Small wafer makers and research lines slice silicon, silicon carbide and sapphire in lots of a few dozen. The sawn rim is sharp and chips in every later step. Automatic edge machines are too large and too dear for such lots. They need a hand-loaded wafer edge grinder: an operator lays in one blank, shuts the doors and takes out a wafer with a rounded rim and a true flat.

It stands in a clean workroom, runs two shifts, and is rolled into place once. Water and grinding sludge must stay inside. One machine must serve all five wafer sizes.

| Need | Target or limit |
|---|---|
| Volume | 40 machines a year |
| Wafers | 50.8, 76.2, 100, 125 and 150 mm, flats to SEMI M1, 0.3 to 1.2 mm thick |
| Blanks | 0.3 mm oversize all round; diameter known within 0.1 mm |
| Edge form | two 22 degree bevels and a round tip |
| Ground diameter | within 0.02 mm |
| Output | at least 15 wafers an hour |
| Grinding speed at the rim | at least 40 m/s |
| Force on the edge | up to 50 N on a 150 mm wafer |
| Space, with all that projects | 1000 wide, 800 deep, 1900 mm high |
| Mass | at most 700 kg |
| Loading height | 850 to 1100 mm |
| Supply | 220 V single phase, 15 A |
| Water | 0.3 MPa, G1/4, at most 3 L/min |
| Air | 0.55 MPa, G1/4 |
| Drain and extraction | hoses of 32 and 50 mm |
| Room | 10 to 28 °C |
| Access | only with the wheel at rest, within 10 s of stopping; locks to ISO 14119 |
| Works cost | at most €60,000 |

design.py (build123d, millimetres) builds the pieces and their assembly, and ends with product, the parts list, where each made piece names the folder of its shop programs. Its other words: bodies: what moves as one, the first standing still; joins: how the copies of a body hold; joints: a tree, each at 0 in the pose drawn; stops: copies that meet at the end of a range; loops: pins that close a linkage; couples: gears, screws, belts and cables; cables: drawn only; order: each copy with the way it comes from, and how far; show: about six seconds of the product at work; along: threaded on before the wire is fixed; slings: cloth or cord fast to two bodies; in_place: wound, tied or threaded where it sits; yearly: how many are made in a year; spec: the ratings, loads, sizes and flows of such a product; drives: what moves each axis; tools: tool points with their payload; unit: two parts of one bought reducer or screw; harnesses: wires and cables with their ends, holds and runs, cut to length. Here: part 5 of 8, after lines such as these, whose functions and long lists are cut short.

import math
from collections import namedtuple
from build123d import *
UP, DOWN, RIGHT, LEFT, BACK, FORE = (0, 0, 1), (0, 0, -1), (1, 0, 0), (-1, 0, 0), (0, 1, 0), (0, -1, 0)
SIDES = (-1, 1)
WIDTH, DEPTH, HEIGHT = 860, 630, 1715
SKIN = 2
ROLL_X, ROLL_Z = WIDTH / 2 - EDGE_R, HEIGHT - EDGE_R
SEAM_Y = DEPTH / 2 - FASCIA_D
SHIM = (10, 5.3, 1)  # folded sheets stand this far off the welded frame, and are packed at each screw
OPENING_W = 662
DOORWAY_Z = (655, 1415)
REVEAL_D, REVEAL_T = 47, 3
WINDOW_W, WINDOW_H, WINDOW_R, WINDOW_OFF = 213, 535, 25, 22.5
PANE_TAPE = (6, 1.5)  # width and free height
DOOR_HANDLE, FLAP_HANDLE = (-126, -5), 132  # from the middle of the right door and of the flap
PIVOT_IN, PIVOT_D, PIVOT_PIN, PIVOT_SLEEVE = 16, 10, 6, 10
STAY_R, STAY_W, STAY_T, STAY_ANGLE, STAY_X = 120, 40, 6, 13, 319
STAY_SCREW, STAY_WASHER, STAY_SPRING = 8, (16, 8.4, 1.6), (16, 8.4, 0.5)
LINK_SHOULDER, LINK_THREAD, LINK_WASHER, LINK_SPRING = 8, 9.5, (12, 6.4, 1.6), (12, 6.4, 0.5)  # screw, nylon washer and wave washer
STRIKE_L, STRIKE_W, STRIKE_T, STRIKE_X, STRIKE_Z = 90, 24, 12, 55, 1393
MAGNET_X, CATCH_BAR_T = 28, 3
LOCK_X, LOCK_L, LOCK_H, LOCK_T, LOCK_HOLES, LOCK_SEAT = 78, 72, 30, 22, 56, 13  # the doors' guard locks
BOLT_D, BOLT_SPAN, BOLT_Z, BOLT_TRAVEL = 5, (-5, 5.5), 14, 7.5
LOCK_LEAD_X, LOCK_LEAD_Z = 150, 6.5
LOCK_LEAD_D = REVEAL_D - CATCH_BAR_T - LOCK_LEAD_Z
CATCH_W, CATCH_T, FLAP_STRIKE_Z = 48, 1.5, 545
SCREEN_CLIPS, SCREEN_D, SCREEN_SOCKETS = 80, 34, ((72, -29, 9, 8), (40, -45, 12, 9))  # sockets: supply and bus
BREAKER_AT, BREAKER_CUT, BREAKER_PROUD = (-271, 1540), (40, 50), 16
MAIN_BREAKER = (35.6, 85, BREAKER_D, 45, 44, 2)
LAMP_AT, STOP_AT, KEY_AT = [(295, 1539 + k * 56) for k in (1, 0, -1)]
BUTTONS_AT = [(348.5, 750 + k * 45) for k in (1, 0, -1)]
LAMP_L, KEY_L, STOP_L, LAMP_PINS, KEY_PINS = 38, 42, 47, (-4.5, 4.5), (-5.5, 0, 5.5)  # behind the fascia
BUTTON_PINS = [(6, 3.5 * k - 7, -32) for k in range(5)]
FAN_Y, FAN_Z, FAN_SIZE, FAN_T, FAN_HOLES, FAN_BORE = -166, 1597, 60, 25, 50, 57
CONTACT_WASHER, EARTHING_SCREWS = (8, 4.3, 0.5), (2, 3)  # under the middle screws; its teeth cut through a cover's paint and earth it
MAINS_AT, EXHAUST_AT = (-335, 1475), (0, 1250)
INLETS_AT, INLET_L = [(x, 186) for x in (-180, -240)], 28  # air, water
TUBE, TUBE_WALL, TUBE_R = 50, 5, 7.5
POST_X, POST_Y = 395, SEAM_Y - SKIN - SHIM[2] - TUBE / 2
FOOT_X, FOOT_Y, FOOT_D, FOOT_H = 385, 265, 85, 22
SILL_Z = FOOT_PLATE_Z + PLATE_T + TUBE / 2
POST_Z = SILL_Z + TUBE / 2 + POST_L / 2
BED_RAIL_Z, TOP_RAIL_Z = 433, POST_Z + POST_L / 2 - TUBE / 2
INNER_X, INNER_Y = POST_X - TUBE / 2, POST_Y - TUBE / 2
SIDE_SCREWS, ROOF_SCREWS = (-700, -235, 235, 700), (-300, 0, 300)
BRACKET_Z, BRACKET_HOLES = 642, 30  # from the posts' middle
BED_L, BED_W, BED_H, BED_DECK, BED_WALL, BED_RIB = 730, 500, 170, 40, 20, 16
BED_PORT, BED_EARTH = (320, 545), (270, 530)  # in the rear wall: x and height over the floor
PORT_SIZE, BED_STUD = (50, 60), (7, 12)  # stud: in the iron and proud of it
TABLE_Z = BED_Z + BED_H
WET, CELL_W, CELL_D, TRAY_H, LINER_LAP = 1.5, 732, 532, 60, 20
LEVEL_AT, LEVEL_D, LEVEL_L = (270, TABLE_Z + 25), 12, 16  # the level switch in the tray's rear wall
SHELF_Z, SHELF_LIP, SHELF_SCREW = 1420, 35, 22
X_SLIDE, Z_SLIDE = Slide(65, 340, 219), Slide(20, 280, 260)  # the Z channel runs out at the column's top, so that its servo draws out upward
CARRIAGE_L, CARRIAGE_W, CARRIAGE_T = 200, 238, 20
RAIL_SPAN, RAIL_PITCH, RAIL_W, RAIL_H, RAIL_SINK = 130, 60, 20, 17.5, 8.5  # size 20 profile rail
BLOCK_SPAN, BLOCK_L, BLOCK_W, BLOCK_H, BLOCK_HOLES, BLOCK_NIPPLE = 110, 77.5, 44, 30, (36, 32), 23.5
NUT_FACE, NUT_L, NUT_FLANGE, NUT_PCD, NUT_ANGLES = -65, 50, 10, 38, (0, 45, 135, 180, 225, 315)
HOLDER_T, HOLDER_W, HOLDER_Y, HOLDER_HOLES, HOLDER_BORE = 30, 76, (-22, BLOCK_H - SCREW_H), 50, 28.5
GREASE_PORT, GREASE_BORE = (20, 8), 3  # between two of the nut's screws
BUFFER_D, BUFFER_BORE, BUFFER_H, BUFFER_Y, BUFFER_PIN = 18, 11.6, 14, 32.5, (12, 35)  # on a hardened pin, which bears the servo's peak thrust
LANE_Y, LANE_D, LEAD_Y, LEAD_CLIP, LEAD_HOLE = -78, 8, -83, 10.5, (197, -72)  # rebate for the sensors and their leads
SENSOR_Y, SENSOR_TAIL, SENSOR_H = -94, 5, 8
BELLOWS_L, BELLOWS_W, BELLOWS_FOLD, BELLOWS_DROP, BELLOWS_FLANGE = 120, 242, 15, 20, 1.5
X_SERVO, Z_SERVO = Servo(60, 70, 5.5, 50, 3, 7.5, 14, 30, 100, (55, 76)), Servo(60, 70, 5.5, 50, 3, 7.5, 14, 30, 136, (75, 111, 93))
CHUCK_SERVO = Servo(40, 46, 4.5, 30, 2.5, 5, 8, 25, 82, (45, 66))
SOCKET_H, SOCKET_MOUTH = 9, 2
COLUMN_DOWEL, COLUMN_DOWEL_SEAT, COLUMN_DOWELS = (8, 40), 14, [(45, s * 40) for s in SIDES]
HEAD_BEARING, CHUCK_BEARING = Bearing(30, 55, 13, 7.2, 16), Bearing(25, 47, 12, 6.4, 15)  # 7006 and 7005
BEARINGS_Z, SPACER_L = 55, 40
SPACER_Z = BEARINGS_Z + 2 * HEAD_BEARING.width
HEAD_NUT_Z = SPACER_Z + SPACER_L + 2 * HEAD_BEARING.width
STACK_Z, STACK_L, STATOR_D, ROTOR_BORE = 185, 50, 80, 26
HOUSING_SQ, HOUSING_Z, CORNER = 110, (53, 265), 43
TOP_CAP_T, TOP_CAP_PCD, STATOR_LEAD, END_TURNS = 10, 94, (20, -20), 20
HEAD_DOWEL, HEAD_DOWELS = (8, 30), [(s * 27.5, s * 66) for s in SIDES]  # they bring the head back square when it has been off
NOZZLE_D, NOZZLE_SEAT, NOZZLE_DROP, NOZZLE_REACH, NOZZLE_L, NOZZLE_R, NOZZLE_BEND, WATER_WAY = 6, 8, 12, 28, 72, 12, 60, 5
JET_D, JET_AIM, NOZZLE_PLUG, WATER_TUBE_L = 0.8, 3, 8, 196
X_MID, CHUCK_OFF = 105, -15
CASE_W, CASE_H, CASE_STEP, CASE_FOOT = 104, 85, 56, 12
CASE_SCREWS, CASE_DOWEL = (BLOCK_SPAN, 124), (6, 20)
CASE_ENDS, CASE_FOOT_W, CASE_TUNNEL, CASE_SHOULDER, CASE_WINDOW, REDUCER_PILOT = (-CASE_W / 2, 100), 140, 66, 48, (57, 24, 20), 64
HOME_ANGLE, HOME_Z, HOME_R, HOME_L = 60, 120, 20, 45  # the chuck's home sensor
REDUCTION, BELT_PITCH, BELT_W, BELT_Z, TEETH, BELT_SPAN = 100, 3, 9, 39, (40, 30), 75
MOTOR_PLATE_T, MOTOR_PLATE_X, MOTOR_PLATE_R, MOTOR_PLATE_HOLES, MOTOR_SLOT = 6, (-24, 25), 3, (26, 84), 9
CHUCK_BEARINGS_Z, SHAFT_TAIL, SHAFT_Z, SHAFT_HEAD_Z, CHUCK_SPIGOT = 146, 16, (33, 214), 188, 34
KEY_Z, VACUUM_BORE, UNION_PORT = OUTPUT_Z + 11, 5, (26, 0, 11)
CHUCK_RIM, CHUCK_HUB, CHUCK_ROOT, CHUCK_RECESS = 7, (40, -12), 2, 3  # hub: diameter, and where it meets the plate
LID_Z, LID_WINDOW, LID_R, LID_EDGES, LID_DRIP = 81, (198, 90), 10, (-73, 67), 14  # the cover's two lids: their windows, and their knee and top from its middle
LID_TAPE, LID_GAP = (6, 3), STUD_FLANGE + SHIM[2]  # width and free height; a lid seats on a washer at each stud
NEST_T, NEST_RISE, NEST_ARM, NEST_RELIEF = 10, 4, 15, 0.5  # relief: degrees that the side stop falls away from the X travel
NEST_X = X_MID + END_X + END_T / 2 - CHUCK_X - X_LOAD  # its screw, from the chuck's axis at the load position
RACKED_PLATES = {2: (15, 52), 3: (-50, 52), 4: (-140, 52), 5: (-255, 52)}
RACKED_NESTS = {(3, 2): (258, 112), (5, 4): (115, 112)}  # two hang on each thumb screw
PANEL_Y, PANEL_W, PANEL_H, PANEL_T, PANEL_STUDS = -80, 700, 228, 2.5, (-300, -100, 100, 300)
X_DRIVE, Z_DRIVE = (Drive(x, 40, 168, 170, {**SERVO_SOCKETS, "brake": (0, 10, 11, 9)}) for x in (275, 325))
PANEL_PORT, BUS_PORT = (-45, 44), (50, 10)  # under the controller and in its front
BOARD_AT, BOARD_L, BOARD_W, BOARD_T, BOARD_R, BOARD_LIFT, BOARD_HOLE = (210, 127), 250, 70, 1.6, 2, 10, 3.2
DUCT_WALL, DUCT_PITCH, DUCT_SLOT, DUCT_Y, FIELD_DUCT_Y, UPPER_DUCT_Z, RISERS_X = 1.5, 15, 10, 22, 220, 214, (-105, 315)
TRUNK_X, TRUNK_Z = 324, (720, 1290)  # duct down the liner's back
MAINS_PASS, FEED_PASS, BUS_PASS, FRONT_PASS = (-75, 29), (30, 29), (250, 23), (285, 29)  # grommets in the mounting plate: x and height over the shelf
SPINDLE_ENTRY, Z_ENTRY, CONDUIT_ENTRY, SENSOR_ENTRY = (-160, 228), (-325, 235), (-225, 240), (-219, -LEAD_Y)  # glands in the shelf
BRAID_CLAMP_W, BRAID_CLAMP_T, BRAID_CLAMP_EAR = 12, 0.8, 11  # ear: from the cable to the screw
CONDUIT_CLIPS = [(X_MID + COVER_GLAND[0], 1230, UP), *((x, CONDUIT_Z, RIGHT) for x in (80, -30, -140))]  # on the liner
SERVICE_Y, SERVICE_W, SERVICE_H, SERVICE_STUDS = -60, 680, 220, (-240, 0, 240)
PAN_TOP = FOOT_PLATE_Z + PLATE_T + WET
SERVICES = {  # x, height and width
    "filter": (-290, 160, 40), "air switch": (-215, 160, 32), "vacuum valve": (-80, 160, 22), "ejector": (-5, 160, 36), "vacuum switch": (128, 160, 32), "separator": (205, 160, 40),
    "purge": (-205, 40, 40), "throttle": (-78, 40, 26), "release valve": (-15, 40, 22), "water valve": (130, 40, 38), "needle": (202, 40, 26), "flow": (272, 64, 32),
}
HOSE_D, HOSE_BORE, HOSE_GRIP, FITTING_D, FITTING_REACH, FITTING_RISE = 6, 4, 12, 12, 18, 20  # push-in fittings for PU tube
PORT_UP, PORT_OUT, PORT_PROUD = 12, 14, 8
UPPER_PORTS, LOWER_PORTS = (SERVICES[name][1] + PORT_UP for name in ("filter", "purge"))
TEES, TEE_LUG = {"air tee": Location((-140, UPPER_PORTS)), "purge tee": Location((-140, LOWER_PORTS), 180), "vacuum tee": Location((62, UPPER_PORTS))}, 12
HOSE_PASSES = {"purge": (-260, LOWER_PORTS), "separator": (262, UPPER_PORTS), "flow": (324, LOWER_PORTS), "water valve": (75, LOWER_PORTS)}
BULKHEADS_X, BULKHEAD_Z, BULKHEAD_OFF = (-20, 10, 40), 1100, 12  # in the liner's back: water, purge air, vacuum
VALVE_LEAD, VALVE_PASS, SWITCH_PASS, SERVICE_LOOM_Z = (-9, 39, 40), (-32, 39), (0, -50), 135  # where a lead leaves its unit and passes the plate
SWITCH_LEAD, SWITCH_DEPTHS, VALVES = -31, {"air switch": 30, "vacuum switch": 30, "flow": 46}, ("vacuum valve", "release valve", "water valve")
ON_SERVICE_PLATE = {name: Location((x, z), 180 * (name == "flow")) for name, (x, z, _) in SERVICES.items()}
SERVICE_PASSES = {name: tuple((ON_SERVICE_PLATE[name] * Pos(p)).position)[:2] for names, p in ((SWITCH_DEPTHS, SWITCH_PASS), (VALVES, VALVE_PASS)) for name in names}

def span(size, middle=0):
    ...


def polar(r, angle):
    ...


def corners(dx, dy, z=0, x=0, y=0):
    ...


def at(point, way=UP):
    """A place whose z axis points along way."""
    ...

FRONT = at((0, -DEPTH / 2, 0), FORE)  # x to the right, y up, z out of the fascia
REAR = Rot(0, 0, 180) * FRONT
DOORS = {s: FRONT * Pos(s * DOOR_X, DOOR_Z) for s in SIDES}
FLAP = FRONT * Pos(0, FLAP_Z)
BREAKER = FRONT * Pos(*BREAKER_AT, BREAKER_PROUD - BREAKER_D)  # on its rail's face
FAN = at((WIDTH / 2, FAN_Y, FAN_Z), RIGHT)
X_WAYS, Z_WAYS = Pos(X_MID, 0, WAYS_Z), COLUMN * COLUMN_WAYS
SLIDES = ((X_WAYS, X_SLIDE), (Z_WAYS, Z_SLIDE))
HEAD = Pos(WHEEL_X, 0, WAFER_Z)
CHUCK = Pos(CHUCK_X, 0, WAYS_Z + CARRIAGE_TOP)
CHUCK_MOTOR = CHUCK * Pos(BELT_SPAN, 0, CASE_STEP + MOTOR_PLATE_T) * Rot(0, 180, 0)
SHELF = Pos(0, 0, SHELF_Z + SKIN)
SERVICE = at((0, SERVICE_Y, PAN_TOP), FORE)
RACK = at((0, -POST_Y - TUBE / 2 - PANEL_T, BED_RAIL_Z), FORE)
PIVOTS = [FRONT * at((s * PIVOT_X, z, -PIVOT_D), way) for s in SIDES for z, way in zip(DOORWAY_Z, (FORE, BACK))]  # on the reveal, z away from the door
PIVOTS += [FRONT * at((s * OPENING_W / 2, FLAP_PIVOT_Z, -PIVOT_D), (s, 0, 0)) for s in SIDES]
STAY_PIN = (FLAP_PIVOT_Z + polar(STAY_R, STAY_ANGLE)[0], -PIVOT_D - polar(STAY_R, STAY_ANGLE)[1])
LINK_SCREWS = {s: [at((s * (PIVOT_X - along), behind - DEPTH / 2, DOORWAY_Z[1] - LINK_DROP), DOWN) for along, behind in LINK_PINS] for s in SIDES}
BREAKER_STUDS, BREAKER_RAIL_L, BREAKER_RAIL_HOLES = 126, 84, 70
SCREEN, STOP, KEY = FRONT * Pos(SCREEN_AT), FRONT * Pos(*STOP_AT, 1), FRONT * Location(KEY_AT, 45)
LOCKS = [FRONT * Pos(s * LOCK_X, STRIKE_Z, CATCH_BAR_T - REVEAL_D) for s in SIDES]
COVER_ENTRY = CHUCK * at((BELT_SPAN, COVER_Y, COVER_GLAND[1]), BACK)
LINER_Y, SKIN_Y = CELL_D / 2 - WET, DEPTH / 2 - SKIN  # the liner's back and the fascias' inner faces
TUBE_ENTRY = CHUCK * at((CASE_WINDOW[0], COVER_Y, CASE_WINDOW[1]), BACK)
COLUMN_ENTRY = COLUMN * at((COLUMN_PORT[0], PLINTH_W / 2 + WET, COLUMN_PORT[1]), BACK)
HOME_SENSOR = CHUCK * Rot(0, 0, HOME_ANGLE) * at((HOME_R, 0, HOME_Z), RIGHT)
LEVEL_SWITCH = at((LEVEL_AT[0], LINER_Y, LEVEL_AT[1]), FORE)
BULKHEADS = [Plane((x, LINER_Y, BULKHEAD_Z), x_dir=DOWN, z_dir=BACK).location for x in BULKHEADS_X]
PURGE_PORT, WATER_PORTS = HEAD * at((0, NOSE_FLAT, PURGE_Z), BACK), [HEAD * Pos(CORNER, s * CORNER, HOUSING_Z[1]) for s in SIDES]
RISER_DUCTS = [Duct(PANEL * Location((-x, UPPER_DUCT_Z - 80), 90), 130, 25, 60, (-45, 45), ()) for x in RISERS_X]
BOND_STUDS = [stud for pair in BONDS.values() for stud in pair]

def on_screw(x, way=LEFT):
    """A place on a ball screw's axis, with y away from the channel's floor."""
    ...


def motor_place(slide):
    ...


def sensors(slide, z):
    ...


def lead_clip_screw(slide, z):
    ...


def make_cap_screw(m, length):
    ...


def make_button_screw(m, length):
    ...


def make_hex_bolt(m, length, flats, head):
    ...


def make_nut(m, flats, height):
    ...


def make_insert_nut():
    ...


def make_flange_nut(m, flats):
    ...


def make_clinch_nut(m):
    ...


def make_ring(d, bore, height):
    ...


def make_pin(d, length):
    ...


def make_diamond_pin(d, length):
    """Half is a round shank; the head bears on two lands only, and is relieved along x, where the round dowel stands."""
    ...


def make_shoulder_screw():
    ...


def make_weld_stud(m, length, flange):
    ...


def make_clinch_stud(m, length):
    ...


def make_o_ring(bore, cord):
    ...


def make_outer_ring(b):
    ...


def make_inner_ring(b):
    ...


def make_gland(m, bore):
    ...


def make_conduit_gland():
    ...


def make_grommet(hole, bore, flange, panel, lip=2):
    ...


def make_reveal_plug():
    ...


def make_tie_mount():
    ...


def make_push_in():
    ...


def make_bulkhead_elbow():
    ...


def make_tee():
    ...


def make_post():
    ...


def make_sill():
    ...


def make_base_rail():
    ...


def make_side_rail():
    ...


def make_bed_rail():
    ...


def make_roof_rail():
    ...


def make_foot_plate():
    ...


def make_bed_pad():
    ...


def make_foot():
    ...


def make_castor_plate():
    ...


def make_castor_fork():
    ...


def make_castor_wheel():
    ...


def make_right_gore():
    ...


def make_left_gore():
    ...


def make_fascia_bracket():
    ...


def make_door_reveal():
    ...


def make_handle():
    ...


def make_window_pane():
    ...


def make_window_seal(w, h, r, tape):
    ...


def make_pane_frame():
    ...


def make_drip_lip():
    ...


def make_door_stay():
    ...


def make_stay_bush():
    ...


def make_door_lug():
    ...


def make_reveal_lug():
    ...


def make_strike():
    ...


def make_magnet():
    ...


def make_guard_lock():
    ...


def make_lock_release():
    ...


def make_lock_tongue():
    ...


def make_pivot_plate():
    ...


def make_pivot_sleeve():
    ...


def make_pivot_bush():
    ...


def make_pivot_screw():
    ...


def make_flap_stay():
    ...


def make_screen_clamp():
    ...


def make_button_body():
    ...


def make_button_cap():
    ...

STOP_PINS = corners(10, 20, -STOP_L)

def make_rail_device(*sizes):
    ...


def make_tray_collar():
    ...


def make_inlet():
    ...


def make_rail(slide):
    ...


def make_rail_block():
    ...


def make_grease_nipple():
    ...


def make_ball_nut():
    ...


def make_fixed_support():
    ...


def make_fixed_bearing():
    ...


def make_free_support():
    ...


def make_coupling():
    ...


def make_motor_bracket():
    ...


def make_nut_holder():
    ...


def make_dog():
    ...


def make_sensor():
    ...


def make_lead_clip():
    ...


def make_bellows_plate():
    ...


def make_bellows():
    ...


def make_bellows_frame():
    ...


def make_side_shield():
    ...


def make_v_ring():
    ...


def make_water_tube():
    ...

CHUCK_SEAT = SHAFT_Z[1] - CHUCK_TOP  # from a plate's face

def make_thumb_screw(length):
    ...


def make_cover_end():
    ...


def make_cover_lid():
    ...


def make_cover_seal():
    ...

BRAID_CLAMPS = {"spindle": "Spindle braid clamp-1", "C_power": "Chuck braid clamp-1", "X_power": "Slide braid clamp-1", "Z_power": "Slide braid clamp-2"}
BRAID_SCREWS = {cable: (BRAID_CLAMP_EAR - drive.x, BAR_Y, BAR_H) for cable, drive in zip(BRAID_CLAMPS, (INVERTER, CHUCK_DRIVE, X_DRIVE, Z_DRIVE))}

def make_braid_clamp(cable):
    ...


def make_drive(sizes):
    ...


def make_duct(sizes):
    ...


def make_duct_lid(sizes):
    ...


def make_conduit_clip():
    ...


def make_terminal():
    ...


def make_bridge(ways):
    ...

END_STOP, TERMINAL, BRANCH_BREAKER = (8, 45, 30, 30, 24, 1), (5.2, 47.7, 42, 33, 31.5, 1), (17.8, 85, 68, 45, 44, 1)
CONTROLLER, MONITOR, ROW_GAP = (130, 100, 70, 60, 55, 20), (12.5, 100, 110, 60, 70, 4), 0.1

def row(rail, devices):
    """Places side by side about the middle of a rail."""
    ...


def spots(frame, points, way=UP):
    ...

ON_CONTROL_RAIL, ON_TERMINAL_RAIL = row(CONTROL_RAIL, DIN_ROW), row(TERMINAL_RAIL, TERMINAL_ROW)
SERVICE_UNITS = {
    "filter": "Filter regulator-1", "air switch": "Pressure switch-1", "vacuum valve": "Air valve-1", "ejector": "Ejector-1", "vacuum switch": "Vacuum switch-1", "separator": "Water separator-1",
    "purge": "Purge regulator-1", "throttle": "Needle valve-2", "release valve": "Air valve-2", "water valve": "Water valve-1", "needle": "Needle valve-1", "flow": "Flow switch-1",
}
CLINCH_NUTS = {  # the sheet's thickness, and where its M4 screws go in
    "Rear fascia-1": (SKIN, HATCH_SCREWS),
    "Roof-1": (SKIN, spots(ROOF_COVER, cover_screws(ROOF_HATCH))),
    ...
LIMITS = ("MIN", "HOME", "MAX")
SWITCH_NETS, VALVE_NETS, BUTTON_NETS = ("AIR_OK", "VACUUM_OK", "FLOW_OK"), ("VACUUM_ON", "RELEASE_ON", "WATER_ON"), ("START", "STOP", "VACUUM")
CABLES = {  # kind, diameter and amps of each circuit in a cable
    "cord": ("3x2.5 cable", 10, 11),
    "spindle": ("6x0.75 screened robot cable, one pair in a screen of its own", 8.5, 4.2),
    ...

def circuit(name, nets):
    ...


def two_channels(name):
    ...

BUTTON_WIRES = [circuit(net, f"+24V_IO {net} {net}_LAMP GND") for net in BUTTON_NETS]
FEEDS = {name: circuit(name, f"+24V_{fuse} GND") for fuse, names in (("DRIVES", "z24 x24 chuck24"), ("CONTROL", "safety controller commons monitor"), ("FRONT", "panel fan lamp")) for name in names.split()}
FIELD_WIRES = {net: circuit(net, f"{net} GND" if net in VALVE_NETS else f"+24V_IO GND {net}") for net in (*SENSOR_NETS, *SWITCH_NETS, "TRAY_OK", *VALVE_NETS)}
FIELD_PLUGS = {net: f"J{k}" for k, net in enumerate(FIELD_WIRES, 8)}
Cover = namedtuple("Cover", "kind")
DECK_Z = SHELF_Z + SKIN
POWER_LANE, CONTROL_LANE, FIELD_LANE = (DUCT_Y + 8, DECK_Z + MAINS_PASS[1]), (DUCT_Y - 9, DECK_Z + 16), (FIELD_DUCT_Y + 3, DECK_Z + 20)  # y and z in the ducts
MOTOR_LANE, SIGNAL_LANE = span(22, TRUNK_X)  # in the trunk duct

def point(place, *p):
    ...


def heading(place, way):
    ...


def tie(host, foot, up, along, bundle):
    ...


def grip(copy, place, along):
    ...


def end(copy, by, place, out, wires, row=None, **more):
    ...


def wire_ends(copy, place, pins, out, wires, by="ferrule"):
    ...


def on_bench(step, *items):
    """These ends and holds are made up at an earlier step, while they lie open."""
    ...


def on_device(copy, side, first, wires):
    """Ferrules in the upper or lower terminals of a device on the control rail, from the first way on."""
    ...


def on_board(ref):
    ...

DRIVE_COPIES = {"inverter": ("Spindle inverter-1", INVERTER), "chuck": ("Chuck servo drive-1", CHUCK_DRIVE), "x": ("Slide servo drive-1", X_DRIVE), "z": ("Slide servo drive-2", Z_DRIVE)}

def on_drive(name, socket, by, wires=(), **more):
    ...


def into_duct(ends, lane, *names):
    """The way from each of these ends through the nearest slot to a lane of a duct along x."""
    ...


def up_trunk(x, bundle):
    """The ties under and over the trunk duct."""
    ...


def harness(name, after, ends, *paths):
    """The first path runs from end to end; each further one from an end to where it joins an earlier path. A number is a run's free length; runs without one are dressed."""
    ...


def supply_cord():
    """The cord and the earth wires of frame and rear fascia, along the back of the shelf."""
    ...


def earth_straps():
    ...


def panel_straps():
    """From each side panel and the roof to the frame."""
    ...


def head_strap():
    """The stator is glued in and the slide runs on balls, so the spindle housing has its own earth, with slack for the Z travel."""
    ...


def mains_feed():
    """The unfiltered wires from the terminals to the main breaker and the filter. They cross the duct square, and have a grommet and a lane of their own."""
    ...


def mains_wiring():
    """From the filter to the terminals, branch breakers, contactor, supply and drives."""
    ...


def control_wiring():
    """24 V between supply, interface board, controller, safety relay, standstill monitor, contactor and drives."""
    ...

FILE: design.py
def front_wiring():
    """Everything at 24 V on the front fascia, and the fan."""
    key, released = circuit("key", "KEY_TEST KEY_RUN KEY_SET_UP"), circuit("hold", "START_RELEASED")
    locks = {net: two_channels(net) + circuit(net, f"{net}_UNLOCK GND") for net in ("LEFT", "RIGHT")}
    panel_side = {
        "stop in": on_device("Safety relay-1", -1, 1, two_channels("EMERGENCY")), "left in": on_device("Safety relay-1", -1, 5, locks["LEFT"]),
        "right in": on_device("Safety relay-1", -1, 11, locks["RIGHT"]), "J6": on_board("J6"),
    }
    ends = {
        **panel_side, "key in": on_device("Safety relay-1", -1, 17, key + released), "J7": on_board("J7"),
        "lamp": wire_ends("Power lamp-1", FRONT * Pos(LAMP_AT), [(0, v, -LAMP_L) for v in LAMP_PINS], DOWN, FEEDS["lamp"]),
        "emergency": wire_ends("Emergency stop contacts-1", STOP, STOP_PINS, DOWN, two_channels("EMERGENCY")),
        "key": wire_ends("Key switch body-1", KEY, [(0, v, -KEY_L) for v in KEY_PINS], DOWN, key),
        "panel": end("Touch panel-1", "pluggable 3.81 2", SCREEN * Pos(*SCREEN_SOCKETS[0][:2], -SCREEN_D), DOWN, FEEDS["panel"], RIGHT),
        "fan": end("Fan frame-1", "lead", FAN * Pos(0, -FAN_SIZE / 2, -FAN_T), FORE, FEEDS["fan"]),
        **{net: wire_ends(f"Button body-{k + 1}", FRONT * Pos(BUTTONS_AT[k]), BUTTON_PINS, RIGHT, BUTTON_WIRES[k] + released * (net == "START")) for k, net in enumerate(BUTTON_NETS)},
        **{net: end(f"Guard lock-{k + 1}", "screw", LOCKS[k] * Pos(SIDES[k] * LOCK_L / 2, 0, LOCK_LEAD_Z), (SIDES[k], 0, 0), locks[net], BACK, pitch=2.5) for k, net in enumerate(locks)},
    }
    first, last = into_duct(ends, POWER_LANE, "key in", "J7")
    x, y, through, edge, across, door_y = STOP_AT[0], -235, FRONT_PASS[0], ROLL_X - 11, DOORWAY_Z[1] + 37, LOCK_LEAD_D - DEPTH / 2
    shelf = tie("Shelf-1", (through, -170, DECK_Z), UP, BACK, 14)
    upright = [tie("Front fascia-1", (edge, -SKIN_Y, z), BACK, UP, 8) for z in range(840, 1401, 140)]
    level = [tie("Front fascia-1", (u, -SKIN_Y, across), BACK, RIGHT, 8) for u in (-50, 90, 230)]
    skin, fork = level[0]["at"].Y, (through + 3, -200, shelf["at"].Z)
    buttons = [[net, (edge, ends[net][0]["at"].Y, z), (edge, skin, z + 20)] for net, (_, z) in zip(BUTTON_NETS, BUTTONS_AT)]
    doors = [[net, (s * LOCK_LEAD_X, door_y, STRIKE_Z), (s * LOCK_LEAD_X, door_y, across), (s * LOCK_LEAD_X + 45, skin, across)] for s, net in zip(SIDES, ("LEFT", "RIGHT"))]
    side = tie("Right panel-1", (WIDTH / 2 - SKIN, FAN_Y, 1515), LEFT, UP, 4)
    on_bench("Breaker nut-1", *upright, *level, *(ends[name][0] for name in ("lamp", "emergency", "key", *BUTTON_NETS)))
    return harness(
        "Front", "@front", ends,
        first + last[::-1],
        *into_duct(ends, POWER_LANE, *panel_side),
        ["lamp", (x, y, LAMP_AT[1]), (x, y, fork[2]), fork, shelf, (through, -145, fork[2]), (through, -110, POWER_LANE[1]), (through, *POWER_LANE)],
        ["emergency", (x, y, STOP_AT[1])],
        ["key", (x, y, KEY_AT[1])],
        ["panel", (ends["panel"][0]["at"].X, y, ends["panel"][0]["at"].Z), (x, y, ends["panel"][0]["at"].Z)],
        ["fan", side, (side["at"].X, FAN_Y, 1475), (x + 40, FAN_Y, 1475), shelf],
        [*buttons[2], *upright, (edge, skin, 1482), (x + 45, skin + 15, 1482), (x + 40, y, 1475), fork],
        *buttons[:2],
        [*doors[0], *level, (edge, skin, across)],
        doors[1],
    )


def sensor_leads(axis, k):
    """The ends of a slide's three sensors, their ways along the rebate, and the clip that holds them."""
    ways, slide = SLIDES[k]
    nets, places, z = [f"{axis}_{limit}" for limit in LIMITS], sensors(slide, 2.5), 3.7 - LANE_D
    ends = {net: end(f"Position sensor-{3 * k + n}", "lead", ways * Pos(x + SENSOR_TAIL, y, h), RIGHT, FIELD_WIRES[net]) for n, (net, (x, y, h)) in enumerate(zip(nets, places), 1)}
    paths = [[net, point(ways, x + 11, y, h), point(ways, x + 24, LEAD_Y, z)] for net, (x, y, h) in zip(nets, places)]
    return ends, paths, grip(f"Lead clip-{k + 1}", point(ways, lead_clip_screw(slide, 0)[0], LEAD_Y, z), heading(ways, RIGHT))


def z_sensor_wiring():
    """Up the column's rebate, through the shelf and across it to the interface board."""
    (ends, paths, clip), plugs = sensor_leads("Z", 1), list(FIELD_PLUGS.values())[:3]
    ends.update({ref: on_board(ref) for ref in plugs})
    shelf = [tie("Shelf-1", (x, y, DECK_Z), UP, RIGHT, 6) for x, y in ((60, FIELD_DUCT_Y), (-60, FIELD_DUCT_Y), (-165, 160))]
    *others, last = into_duct(ends, FIELD_LANE, *plugs)
    gland = grip("Sensor gland-1", (*SENSOR_ENTRY, SHELF_Z - 8), UP)
    return harness("Z sensors", "Trunk nut-1", ends, [*last, (95, *FIELD_LANE), *shelf, (SENSOR_ENTRY[0], 160, DECK_Z + 15), (*SENSOR_ENTRY, DECK_Z + 35), gland, clip, *paths[0][::-1]], *paths[1:], *others)


def field_wiring():
    """The leads of the X slide's sensors and the tray's level switch, and of the switches and valves in the service bay."""
    (ends, x_paths, x_clip), plugs, paths = sensor_leads("X", 0), list(FIELD_PLUGS.values())[3:], []
    ends.update({ref: on_board(ref) for ref in plugs})
    plate = [tie("Service plate-1", point(SERVICE, x, SERVICE_LOOM_Z, -PANEL_T), BACK, RIGHT, 12) for x in (55, 230, 290)]
    _, loom_y, loom_z = plate[0]["at"]
    for (name, hole), net in zip(SERVICE_PASSES.items(), SWITCH_NETS + VALVE_NETS):
        start, out = (VALVE_LEAD, LEFT) if name in VALVES else ((0, SWITCH_LEAD, SWITCH_DEPTHS[name] / 2), FORE)
        ends[net] = end(SERVICE_UNITS[name], "screw", SERVICE * ON_SERVICE_PLATE[name] * Pos(start), out, FIELD_WIRES[net], pitch=2.5)
        paths.append([net, point(SERVICE, *hole, start[2]), point(SERVICE, *hole, -36), (hole[0] + 55, loom_y, loom_z)])
    frame = [tie(host, (INNER_X, y, z), LEFT, BACK, 12) for host, y, z in (("Side rail-2", 0, BED_RAIL_Z), ("Side rail-2", 110, BED_RAIL_Z), ("Post-4", POST_Y, BED_RAIL_Z - 50))]
    side, _, low = frame[2]["at"]
    trunk, lip = up_trunk(SIGNAL_LANE, 14), tie("Shelf-1", (side - 4, CELL_D / 2, SHELF_Z + 20), BACK, UP, 14)
    over, lip_y, _ = lip["at"]
    bed = [tie("Bed-1", (BED_L / 2 - BED_WALL, y, BED_PORT[1] - 15), LEFT, BACK, 6) for y in (0, 140)]
    hole, port_z = point(X_WAYS, *LEAD_HOLE, 3.7 - LANE_D), bed[0]["at"].Z
    ends["TRAY_OK"] = end("Level switch-1", "lead", LEVEL_SWITCH * Pos(0, 0, -LEVEL_L), DOWN, FIELD_WIRES["TRAY_OK"])
    level = point(LEVEL_SWITCH, 0, 0, -2 * LEVEL_L)
    first, *others = into_duct(ends, FIELD_LANE, *plugs)
    return harness(
        "Field", "Trunk nut-1", ends,
        [*paths[0], *plate, (side, loom_y, loom_z), (side, loom_y, BED_RAIL_Z), *frame[:2], (side, 140, BED_RAIL_Z), (side, 195, low), frame[2], (side, lip_y + 16, low),
         (SIGNAL_LANE, lip_y, port_z), *trunk, (over, lip_y, SHELF_Z - 15), lip, (over, lip_y, DECK_Z + 68), (over, FIELD_DUCT_Y, DECK_Z + 68),
         (over, *FIELD_LANE), *first[::-1]],
        *paths[1:],
        [*x_paths[0], x_clip, (hole.X - 22, LEAD_Y, hole.Z), hole, (hole.X, hole.Y, port_z), *bed, (SIGNAL_LANE, lip_y - 15, port_z), (SIGNAL_LANE, lip_y, port_z + 40)],
        *x_paths[1:],
        ["TRAY_OK", level, (MOTOR_LANE, level.Y, level.Z - 15), (SIGNAL_LANE, lip_y, level.Z - 5)],
        *others,
    )


def servo_ends(axis, drive, copy, place, motor, **more):
    """Both ends of a servo's power, encoder and brake cables."""
    kinds = (
        ("motor", "M12 power 4", "pluggable 5.08 4", circuit(f"{axis}_power", f"{axis}_U {axis}_V {axis}_W PE")),
        ("encoder", "M12 8", "D-sub 9", circuit(f"{axis}_encoder", " ".join(f"{axis}_{net}" for net in ("5V", "0V", "DATA+", "DATA-", "CLOCK+", "CLOCK-")))),
        ("brake", "M8 3", "pluggable 3.81 2", circuit(f"{axis}_brake", "BRAKE+ BRAKE-")),
    )
    ends = {}
    for (name, at_motor, at_drive, wires), z in zip(kinds, motor.sockets):
        ends[name] = end(copy, at_motor, place * Pos(0, motor.square / 2 + SOCKET_H, -z), BACK, wires, **more)
        ends[f"{name} plug"] = on_drive(drive, name, at_drive, wires, fitted_in_place=True, keyed="axis label", after="@cable bar")
    return ends


def on_bar(cable):
    """The clamp that earths a motor cable's screen."""
    place = point(SHELF * Pos(BRAID_SCREWS[cable]), -BRAID_CLAMP_EAR, 0, BRAID_CLAMP_T + CABLES[cable][1] / 2)
    return {**grip(BRAID_CLAMPS[cable], place, BACK), "after": BRAID_CLAMPS[cable]}


def fork_at(x, y, height, lean):
    """Where the other cables of a servo leave its motor cable, which leans over toward the drive."""
    return {"at": Vector(x, y, DECK_Z + height), "along": (0, *polar(1, 90 + lean))}


def x_motor_cables():
    """Down through the bed, up the trunk duct and across the liner's back."""
    ends = servo_ends("X", "x", "X servo-1", X_WAYS * motor_place(X_SLIDE), X_SERVO)
    bed = [tie("Bed-1", (BED_L / 2 - BED_WALL, y, BED_PORT[1] + 7), LEFT, BACK, 12) for y in (60, 150)]
    port = tie("Bed-1", (MOTOR_LANE + 3, (BED_W - BED_WALL) / 2, BED_PORT[1] + PORT_SIZE[1] / 2), DOWN, BACK, 12)
    low, high, x, bar = bed[0]["at"].Z, TRUNK_Z[1] + 75, -X_DRIVE.x, on_bar("X_power")
    liner = [tie("Chamber liner-1", (u, LINER_Y, high), BACK, RIGHT, 12) for u in range(235, -210, -145)]
    trunk, lip = up_trunk(MOTOR_LANE, 12), tie("Shelf-1", (x, CELL_D / 2, SHELF_Z + SHELF_LIP - 10), BACK, UP, 12)
    fork = fork_at(x, lip["at"].Y - 30, 80, 55)
    motor, encoder = ([name, length, (ends[name][0]["at"].X + 20, 10, low + 15), bed[0]] for name, length in (("motor", 122), ("encoder", 112)))
    return harness(
        "X motor", "Trunk nut-1", ends,
        [*motor, 90, bed[1], 94, port, 147, (MOTOR_LANE, LINER_Y + 12, low + 50), *trunk, 115, liner[0], 146, liner[1], 146, liner[2], 146, liner[3], 130, lip,
         68, fork, 85, bar, 67, "motor plug"],
        encoder,
        ["encoder plug", 134, fork],
    )


def z_motor_cables():
    """Plugged through the column's hand hole, out of its other side and up through the shelf."""
    ends = servo_ends("Z", "z", "Z servo-1", Z_WAYS * motor_place(Z_SLIDE), Z_SERVO, exit=BACK)
    (x, y), side = Z_ENTRY, grip("Cable gland-2", point(COLUMN_ENTRY, 0, 0, 12), BACK)
    gland, over = grip("Cable gland-1", (x, y, SHELF_Z - 12), UP), fork_at(x, y - 18, 74, 45)
    fork = {"at": point(COLUMN_ENTRY, 0, 0, -14), "along": BACK}
    return harness(
        "Z motor", "Trunk nut-1", ends,
        ["motor", 87, fork, 26, side, 180, gland, 96, over, 56, on_bar("Z_power"), 67, "motor plug"],
        ["encoder", 90, fork], ["brake", 95, fork],
        ["encoder plug", 110, over], ["brake plug", 150, over],
    )


def chuck_cables():
    """Plugged through the carriage cover's right window; in a conduit from there to the liner, and along that to the shelf."""
    ends = servo_ends("C", "chuck", "Chuck servo-1", CHUCK_MOTOR, CHUCK_SERVO, fitted_in_place=True)
    home = circuit("C_HOME", "C_24V GND C_HOME")
    ends["home"] = end("Chuck home sensor-1", "M8 3", HOME_SENSOR * Pos(0, 0, HOME_L), UP, home, fitted_in_place=True)
    ends["home plug"] = on_drive("chuck", "home", "pluggable 3.81 3", home, fitted_in_place=True, after="@cable bar")
    (x, y), conduit = CONDUIT_ENTRY, Cover("conduit 14")
    cover, shelf = grip("Conduit gland-1", point(COVER_ENTRY, 0, 0, 12), BACK), grip("Conduit gland-2", (x, y, SHELF_Z - 12), UP)
    clips = [grip(f"Conduit clip-{k}", (u, y, z), along) for k, (u, z, along) in enumerate(CONDUIT_CLIPS, 1)]
    (u, _, low), fork, bar = cover["at"], fork_at(x, y - 22, 72, 45), on_bar("C_power")
    return harness(
        "Chuck motor", "Trunk nut-1", ends,
        ["motor", 61, cover, conduit, 415, (u, y - 28, low + 25), (u, y, low + 110), clips[0], conduit, 140, clips[1], conduit, 110, clips[2], conduit, 110, clips[3], conduit, 140, shelf,
         92, fork, 57, bar, 102, "motor plug"],
        ["encoder", 66, cover], ["home", 72, cover],
        ["encoder plug", 143, fork], ["home plug", 180, fork],
    )


def spindle_cable():
    wires, (x, y) = circuit("spindle", "S_U S_V S_W PE S_PTC1 S_PTC2"), SPINDLE_ENTRY
    sensed = circuit("emf", "S_U S_V S_W")
    ends = {
        "motor": end("Spindle motor stator-1", "lead", HEAD * Pos(*STATOR_LEAD, STACK_Z + STACK_L + END_TURNS), UP, wires),
        "motor plug": on_drive("inverter", "motor", "pluggable 5.08 6", [*map("|".join, zip(wires, sensed)), *wires[3:]], fitted_in_place=True, after="@cable bar"),
        "monitor": on_device("Standstill monitor-1", -1, 1, sensed),
    }
    (u, v, low), plug = ends["monitor"][0]["at"] - (0, 0, 22), ends["motor plug"][0]["at"] + (0, 45, 0)
    cap, shelf = grip("Spindle gland-1", point(HEAD, *STATOR_LEAD, HOUSING_Z[1] + TOP_CAP_T + 12), UP), grip("Spindle gland-2", (x, y, SHELF_Z - 12), UP)
    bar = on_bar("spindle")
    return harness(
        "Spindle motor", "Trunk nut-1", ends,
        ["motor", 32, cap, 348, (cap["at"] + shelf["at"]) / 2, shelf, 145, (x, y - 14, bar["at"].Z - 20), bar, 99, "motor plug"],
        ["monitor", (u, v, low), (u, 55, low), (u - 30, plug.Y, plug.Z), plug, "motor plug"],
    )


def patch_lead(name, first, last, *points):
    return {**harness(name, "@front", {"a": first, "b": last}, ["a", *points, "b"]), "cables": [{"kind": "Cat5e screened patch cable", "d": 4.5, "from": "a", "to": "b"}]}


def bus_leads():
    _, h, d, *_ = CONTROLLER
    screen = end("Touch panel-1", "RJ45", SCREEN * Pos(*SCREEN_SOCKETS[1][:2], -SCREEN_D), DOWN, (), RIGHT)
    port = end("Motion controller-1", "RJ45", ON_CONTROL_RAIL[1] * Pos(PANEL_PORT[0], -h / 2, PANEL_PORT[1]), FORE, (), RIGHT)
    x, z = BUS_PASS[0], DECK_Z + BUS_PASS[1]
    leads = [patch_lead("Panel bus", screen, port, screen[0]["at"] + (0, 50, 0), (x, -140, z), (x, port[0]["at"].Y, z))]
    source = end("Motion controller-1", "RJ45", ON_CONTROL_RAIL[1] * Pos(*BUS_PORT, d), UP, (), RIGHT)
    for name in DRIVE_COPIES:
        target = on_drive(name, "bus in", "RJ45")
        a, b = source[0]["at"], target[0]["at"]
        leads.append(patch_lead(f"{name.capitalize()} bus", source, target, *[450] * (name == "inverter"), *[(p.X, max(a.Y, b.Y) + 52, p.Z) for p in (a, b)]))
        source = on_drive(name, "bus out", "RJ45")
    return leads


def fitting(copy, place, mouth, out, **more):
    return end(copy, "fitting", place * Pos(mouth), out, (), **more)


def service_port(name, way):
    """The port of a unit or tee on the service plate that points this way on the plate."""
    if name in TEES:
        return fitting(f"Tee-{list(TEES).index(name) + 1}", SERVICE, TEES[name].position + Vector(way) * FITTING_REACH + (0, 0, PORT_OUT), way)
    return fitting(SERVICE_UNITS[name], SERVICE, point(ON_SERVICE_PLATE[name], 0, PORT_UP, PORT_OUT) + Vector(way) * (SERVICES[name][2] / 2 + PORT_PROUD), way)


def hoses(name, after, ends, *paths):
    """Each two ends in turn are joined by a tube."""
    labels = list(ends)
    return {**harness(name, after, ends, *paths), "cables": [{"kind": f"PU hose {HOSE_D}x{HOSE_BORE}", "d": HOSE_D, "from": a, "to": b} for a, b in zip(labels[::2], labels[1::2])]}


def link(name, after, first, last, *way):
    return hoses(name, after, {"a": first, "b": last}, ["a", *(way or [round((first[0]["at"] - last[0]["at"]).length)]), "b"])


def service_links():
    """The short tubes on the service plate, which is piped on the bench."""
    rows = (("filter", "air switch", "air tee", "vacuum valve", "ejector", "vacuum tee", "vacuum switch", "separator"), ("purge", "purge tee", "throttle", "release valve"), ("water valve", "needle", "flow"))
    pairs = [(a, RIGHT, b, LEFT) for names in rows for a, b in zip(names, names[1:])] + [("air tee", FORE, "purge tee", BACK), ("release valve", RIGHT, "vacuum tee", FORE, 135)]
    return [link(f"Tube from {a} to {b}", "Service grommet-1", service_port(a, out), service_port(b, back), *length) for a, out, b, back, *length in pairs]


def through_plate(name):
    return [point(SERVICE, *HOSE_PASSES[name], z) for z in (-PANEL_T / 2, -30)]


def supply_hoses():
    air, water = (fitting(f"Inlet union-{k}", REAR * Pos(p), (0, 0, -INLET_L), DOWN, after="@rear") for k, p in enumerate(INLETS_AT, 1))
    sill = [{**tie("Sill-2", (-x, FOOT_Y - 9, SILL_Z + TUBE / 2), UP, BACK, HOSE_D), "after": "@rear"} for x, _ in INLETS_AT]
    left = [tie("Drip pan-1", (x, y, PAN_TOP), UP, along, HOSE_D) for x, y, along in (*((x, 160, RIGHT) for x in (110, 0, -110, -220)), (-295, 85, BACK))]
    right = [tie("Drip pan-1", (x, y, PAN_TOP), UP, along, HOSE_D) for x, y, along in ((HOSE_PASSES["water valve"][0], 25, BACK), (160, 90, RIGHT), (-INLETS_AT[1][0], 155, BACK))]
    edge = point(SERVICE, -SERVICE_W / 2 - 14, UPPER_PORTS, -12)
    return [
        link("Air supply", "Trunk nut-1", air, service_port("filter", LEFT), 31, sill[0], 143, left[0], 110, left[1], 110, left[2], 110, left[3], 120, left[4], 285, edge),
        link("Water supply", "Trunk nut-1", service_port("water valve", LEFT), water, 142, *through_plate("water valve"), right[0], 120, right[1], 116, right[2], 115, sill[1], 31),
    ]


def rising_hoses():
    """Water, purge air and vacuum, tied together from the service bay to the liner's back."""
    ends, x = {}, BULKHEADS_X[1]
    for k, name in enumerate(("flow", "purge", "separator")):
        ends[name], ends[f"{name} bulkhead"] = service_port(name, LEFT if name == "purge" else RIGHT), fitting(f"Bulkhead elbow-{k + 1}", BULKHEADS[k], (FITTING_REACH, 0, BULKHEAD_OFF), RIGHT)
    fork = tie("Drip pan-1", (x, 110, PAN_TOP), UP, BACK, 13)
    hosts = (("Bed rail-2", POST_Y + TUBE / 2, BED_RAIL_Z), ("Bed-1", BED_W / 2, BED_PORT[1]), ("Splash tray-1", CELL_D / 2, TABLE_Z + 20), ("Chamber liner-1", LINER_Y, 810), ("Chamber liner-1", LINER_Y, 960))
    ties = [tie(host, (x, y, z), BACK, UP, 13) for host, y, z in hosts]
    return hoses(
        "Rising hoses", "Trunk nut-1", ends,
        ["purge", 405, *through_plate("purge"), fork, 385, ties[0], 114, ties[1], 117, ties[2], 150, ties[3], 150, ties[4], 130, "purge bulkhead"],
        ["flow", 455, *through_plate("flow"), fork], ["separator", 435, *through_plate("separator"), fork],
        ["flow bulkhead", 135, ties[4]], ["separator bulkhead", 135, ties[4]],
    )

def cell_hoses():
    """From the liner to the wheel head and the chuck, each with slack for its slide."""
    water, purge, vacuum = (fitting(f"Bulkhead elbow-{k}", place, (0, 0, -FITTING_REACH), DOWN) for k, place in enumerate(BULKHEADS, 1))
    elbow, onward, feed = (fitting(copy, WATER_PORTS[k], (0, s * FITTING_REACH, FITTING_RISE), (0, s, 0)) for copy, k, s in (("Water elbow-1", 0, 1), ("Water tee-1", 1, -1), ("Water tee-1", 1, 1)))
    union, window = fitting("Rotary union body-1", CHUCK, UNION_PORT, RIGHT, after="Rotary union body-1"), point(CHUCK, CASE_WINDOW[0], CASE_W / 2, CASE_WINDOW[1])
    return [
        link("Water hose", "Trunk nut-1", water, feed, 285),
        link("Water link", "Water tee-1", onward, elbow),
        link("Purge hose", "Trunk nut-1", purge, fitting("Purge fitting-1", PURGE_PORT, (0, 0, FITTING_REACH), UP), 240),
        link("Vacuum hose", "Trunk nut-1", union, vacuum, 150, window, grip("Tube gland-1", point(TUBE_ENTRY, 0, 0, 8), BACK), 420),
    ]


HARNESSES = [
    supply_cord(), *earth_straps(), *panel_straps(), head_strap(), mains_feed(), mains_wiring(), control_wiring(), front_wiring(), field_wiring(), z_sensor_wiring(),
    x_motor_cables(), z_motor_cables(), chuck_cables(), spindle_cable(), *bus_leads(), *service_links(), *supply_hoses(), rising_hoses(), *cell_hoses(),
]


if __name__ == "__main__":
    FLIP, HALF_TURN = Rot(180, 0, 0), Rot(0, 0, 180)
    hands = {-1: HALF_TURN, 1: Location()}
    quarters = (Rot(0, 180, 0), HALF_TURN, Location(), FLIP)
    cap = {size: make_cap_screw(*size) for size in ((3, 10), (3, 16), (4, 6), (4, 10), (4, 16), (4, 20), (4, 25), (5, 16), (5, 20), (5, 30), (5, 40), (6, 20), (6, 25), (6, 45), (6, 60), (8, 25), (8, 35), (12, 35), (12, 55))}
    button = {size: make_button_screw(*size) for size in ((3, 6), (3, 10), (4, 6), (4, 8), (4, 10), (4, 35), (5, 10))}
    post, sill, base_rail, side_rail, bed_rail, roof_rail = make_post(), make_sill(), make_base_rail(), make_side_rail(), make_bed_rail(), make_roof_rail()
    foot_plate, bed_pad, foot, foot_nut = make_foot_plate(), make_bed_pad(), make_foot(), make_nut(16, 24, 8)
    castor_plate, castor_fork, castor_wheel, castor_bolt = make_castor_plate(), make_castor_fork(), make_castor_wheel(), make_hex_bolt(8, 12, 13, 5.3)
    fascia_bracket, door_reveal, handle, pane, pane_frame, strike = make_fascia_bracket(), make_door_reveal(), make_handle(), make_window_pane(), make_pane_frame(), make_strike()
    magnet, sleeve, bush, pivot_screw, pivot_plate = make_magnet(), make_pivot_sleeve(), make_pivot_bush(), make_pivot_screw(), make_pivot_plate()
    guard_lock, lock_bolt, lock_tongue, shim = make_guard_lock(), make_pin(BOLT_D, BOLT_SPAN[1] - BOLT_SPAN[0]), make_lock_tongue(), make_ring(*SHIM)
    door_stay, door_lug, reveal_lug, shoulder_screw = make_door_stay(), make_door_lug(), make_reveal_lug(), make_shoulder_screw()
    stay_bush, link_washer, link_spring = make_stay_bush(), make_ring(*LINK_WASHER), make_ring(*LINK_SPRING)
    stud4, stud5, nut4, nut5, clinch_nut = make_weld_stud(4, 12, 9), make_weld_stud(5, 12, 6.5), make_flange_nut(4, 7), make_flange_nut(5, 8), make_clinch_nut(4)
    rack_nut, contact_washer, pane_seal, cover_seal, nozzle_seal = make_clinch_nut(6), make_ring(*CONTACT_WASHER), make_window_seal(WINDOW_W, WINDOW_H, WINDOW_R, PANE_TAPE), make_cover_seal(), make_o_ring(NOZZLE_D, 1.5)
    button_body, button_cap, panel_nut, screen_clamp, screwed_stud, gland_nut = make_button_body(), make_button_cap(), make_ring(28, 22, 5), make_screen_clamp(), make_pin(5, sum(BED_STUD)), make_nut(20, 26, 5)
    x_rail, z_rail, rail_block, ball_nut, nut_holder, coupling = make_rail(X_SLIDE), make_rail(Z_SLIDE), make_rail_block(), make_ball_nut(), make_nut_holder(), make_coupling()
    fixed_support, fixed_bearing, free_support, free_bearing = make_fixed_support(), make_fixed_bearing(), make_free_support(), make_ring(26, 10, 8)
    motor_bracket, dog, sensor, buffer, buffer_pin = make_motor_bracket(), make_dog(), make_sensor(), make_ring(BUFFER_D, BUFFER_BORE, BUFFER_H), make_pin(*BUFFER_PIN)
    grease_nipple, lead_clip, drip_lip, rack_thumb_screw = make_grease_nipple(), make_lead_clip(), make_drip_lip(), make_thumb_screw(30)
    bellows, bellows_plate, side_shield, cover_end, tray_collar = make_bellows(), make_bellows_plate(), make_side_shield(), make_cover_end(), make_tray_collar()
    head_outer, head_inner, chuck_outer, chuck_inner = make_outer_ring(HEAD_BEARING), make_inner_ring(HEAD_BEARING), make_outer_ring(CHUCK_BEARING), make_inner_ring(CHUCK_BEARING)
    v_ring, push_in, inlet, column_dowel, nest_dowel = make_v_ring(), make_push_in(), make_inlet(), make_pin(*COLUMN_DOWEL), make_pin(6, 20)
    nozzle_plug, water_tube, case_dowel, cable_gland = make_pin(HOSE_BORE, NOZZLE_PLUG), make_water_tube(), make_pin(*CASE_DOWEL), make_gland(20, 12)
    tee, bulkhead_elbow, small_gland, small_nut, bonded_seal = make_tee(), make_bulkhead_elbow(), make_gland(12, HOSE_D), make_nut(12, 17, 5), make_ring(10, 5.2, 1)
    left_gore, right_gore, shelf_stud, plate_stud = make_left_gore(), make_right_gore(), make_clinch_stud(4, 12), make_clinch_stud(5, 12)
    end_stop, terminal, branch_breaker, servo_drive = make_rail_device(*END_STOP), make_terminal(), make_rail_device(*BRANCH_BREAKER), make_drive(X_DRIVE)
    conduit_gland, conduit_clip, tie_mount, standoff, bridge = make_conduit_gland(), make_conduit_clip(), make_tie_mount(), make_ring(4.2, 3, SKIN + BOARD_LIFT), make_bridge(4)
    plate_grommet, service_grommet, reveal_grommet, reveal_plug = make_grommet(25, 19, 29, PANEL_T), make_grommet(12, 8, 15, PANEL_T), make_grommet(8, 5, 10, REVEAL_T), make_reveal_plug()
    riser_duct, riser_lid, spindle_gland = make_duct(RISER_DUCTS[0]), make_duct_lid(RISER_DUCTS[0]), make_gland(20, CABLES["spindle"][1])
    cover_lid, lid_seal, bellows_frame, head_dowel, lock_release = make_cover_lid(), make_window_seal(*LID_WINDOW, LID_R, LID_TAPE), make_bellows_frame(), make_pin(*HEAD_DOWEL), make_lock_release()
    flap_stay, stay_spacer, stay_washer, stay_spring, stay_nut = make_flap_stay(), make_ring(*STAY_WASHER[:2], OPENING_W / 2 - STAY_X - STAY_T), make_ring(*STAY_WASHER), make_ring(*STAY_SPRING), make_insert_nut()
    slide_braid_clamp, diamond_pin = make_braid_clamp("X_power"), make_diamond_pin(*HEAD_DOWEL)

    brackets = [face * Pos(s * INNER_X, z, -SKIN) * hands[s] for face in (FRONT, REAR) for s in SIDES for z in span(2 * BRACKET_Z, POST_Z)]
    windows = [DOORS[s] * Pos(s * WINDOW_OFF, 0, -SKIN) for s in SIDES]
    handles = [*(DOORS[s] * Location((s * DOOR_HANDLE[0], DOOR_HANDLE[1]), 90) for s in SIDES), FLAP * Pos(0, FLAP_HANDLE)]
    catch_bar = FRONT * Pos(0, STRIKE_Z, -REVEAL_D)
    magnets = spots(FRONT, [(x, z, CATCH_BAR_T - REVEAL_D) for x, z in ((-MAGNET_X, STRIKE_Z), (MAGNET_X, STRIKE_Z), (0, FLAP_STRIKE_Z))])
    tongues = spots(FRONT, [(s * LOCK_X, STRIKE_Z, -SKIN - STRIKE_T) for s in SIDES], DOWN)
    side_screws = [at((i * POST_X, j * SEAM_Y, POST_Z + z), (0, j, 0)) for i in SIDES for j in SIDES for z in SIDE_SCREWS]
    top_screws = [at((x, s * SEAM_Y, TOP_RAIL_Z), (0, s, 0)) for s in SIDES for x in ROOF_SCREWS]
    shelf_screws = [at((i * (INNER_X - SHIM[2] - SKIN), j * POST_Y, SHELF_Z + SHELF_SCREW), (-i, 0, 0)) for i in SIDES for j in SIDES]
    stay_pins, link_pins = [FRONT * at((s * STAY_X, *STAY_PIN), (s, 0, 0)) for s in SIDES], sum(LINK_SCREWS.values(), [])
    pivot_plates = [Plane(p.position, x_dir=BACK, z_dir=p.z_axis.direction).location for p in (*PIVOTS, *(FRONT * at((s * OPENING_W / 2, STAY_PIN[0], -PIVOT_D), (s, 0, 0)) for s in SIDES))]
    buttons = [FRONT * Pos(p) for p in BUTTONS_AT]
    breaker_studs = spots(FRONT * Pos(BREAKER_AT), [(x, 0, -SKIN) for x in span(BREAKER_STUDS)], DOWN)
    hatch_screws, roof_screws = ([(p * Pos(0, 0, SKIN), k % 6 in EARTHING_SCREWS) for k, p in enumerate(CLINCH_NUTS[sheet][1])] for sheet in ("Rear fascia-1", "Roof-1"))
    x_blocks, z_blocks = ([ways * Pos(p) * hands[math.copysign(1, p[0])] for p in corners(BLOCK_SPAN, RAIL_SPAN)] for ways, _ in SLIDES)
    nipples = [p for (ways, _), blocks in zip(SLIDES, (x_blocks, z_blocks)) for p in (ways * on_screw(NUT_FACE) * Pos(*GREASE_PORT, HOLDER_T), *(b * at((BLOCK_L / 2, 0, BLOCK_NIPPLE), RIGHT) for b in blocks))]
    all_bellows = [ways * hands[s] * Pos(CARRIAGE_L / 2) for ways, _ in SLIDES for s in SIDES]
    bellows_ends = [b * flange * Pos(BELLOWS_FLANGE) for b in all_bellows for flange in (Location(), Pos(BELLOWS_L) * HALF_TURN)]
    head_bearings = [HEAD * at((0, 0, z), way) for z, way in ((SPACER_Z - HEAD_BEARING.width, DOWN), (SPACER_Z, DOWN), (SPACER_Z + SPACER_L, UP), (HEAD_NUT_Z - HEAD_BEARING.width, UP))]
    chuck_bearings = [CHUCK * at((0, 0, CHUCK_BEARINGS_Z + CHUCK_BEARING.width), way) for way in (DOWN, UP)]
    keyway, motor_plate, cover = CHUCK * Rot(0, 0, -90), CHUCK * Pos(BELT_SPAN, 0, CASE_STEP + MOTOR_PLATE_T), CHUCK * Pos(-CHUCK_OFF)
    lids = [cover * Plane((s * CARRIAGE_L / 2, 0, LID_Z), x_dir=(0, -s, 0), z_dir=(-s, 0, 0)).location for s in SIDES]
    racked_plates = {inches: RACK * Pos(*p, CHUCK_RECESS - CHUCK_SEAT) for inches, p in RACKED_PLATES.items()}
    racked_nests = {inches: RACK * Location(p, 90) * Pos(-NEST_X, 0, k * NEST_T) for pair, p in RACKED_NESTS.items() for k, inches in enumerate(pair)}
    glands = [(REAR * Pos(MAINS_AT), SKIN), *((at((*p, SHELF_Z), DOWN), SKIN) for p in (Z_ENTRY, SPINDLE_ENTRY)), (COLUMN_ENTRY, WET)]
    conduit_glands, sensor_gland = [(COVER_ENTRY, WET), (at((*CONDUIT_ENTRY, SHELF_Z), DOWN), SKIN)], at((*SENSOR_ENTRY, SHELF_Z), DOWN)
    clip_studs = [Plane((x, LINER_Y - WET, z), x_dir=along, z_dir=FORE).location for x, z, along in CONDUIT_CLIPS]
    board, bond_studs = SHELF * Pos(*BOARD_AT, BOARD_LIFT), [place for _, place, _ in BOND_STUDS]
    breaker_row = row(BREAKER, (END_STOP, MAIN_BREAKER, END_STOP))
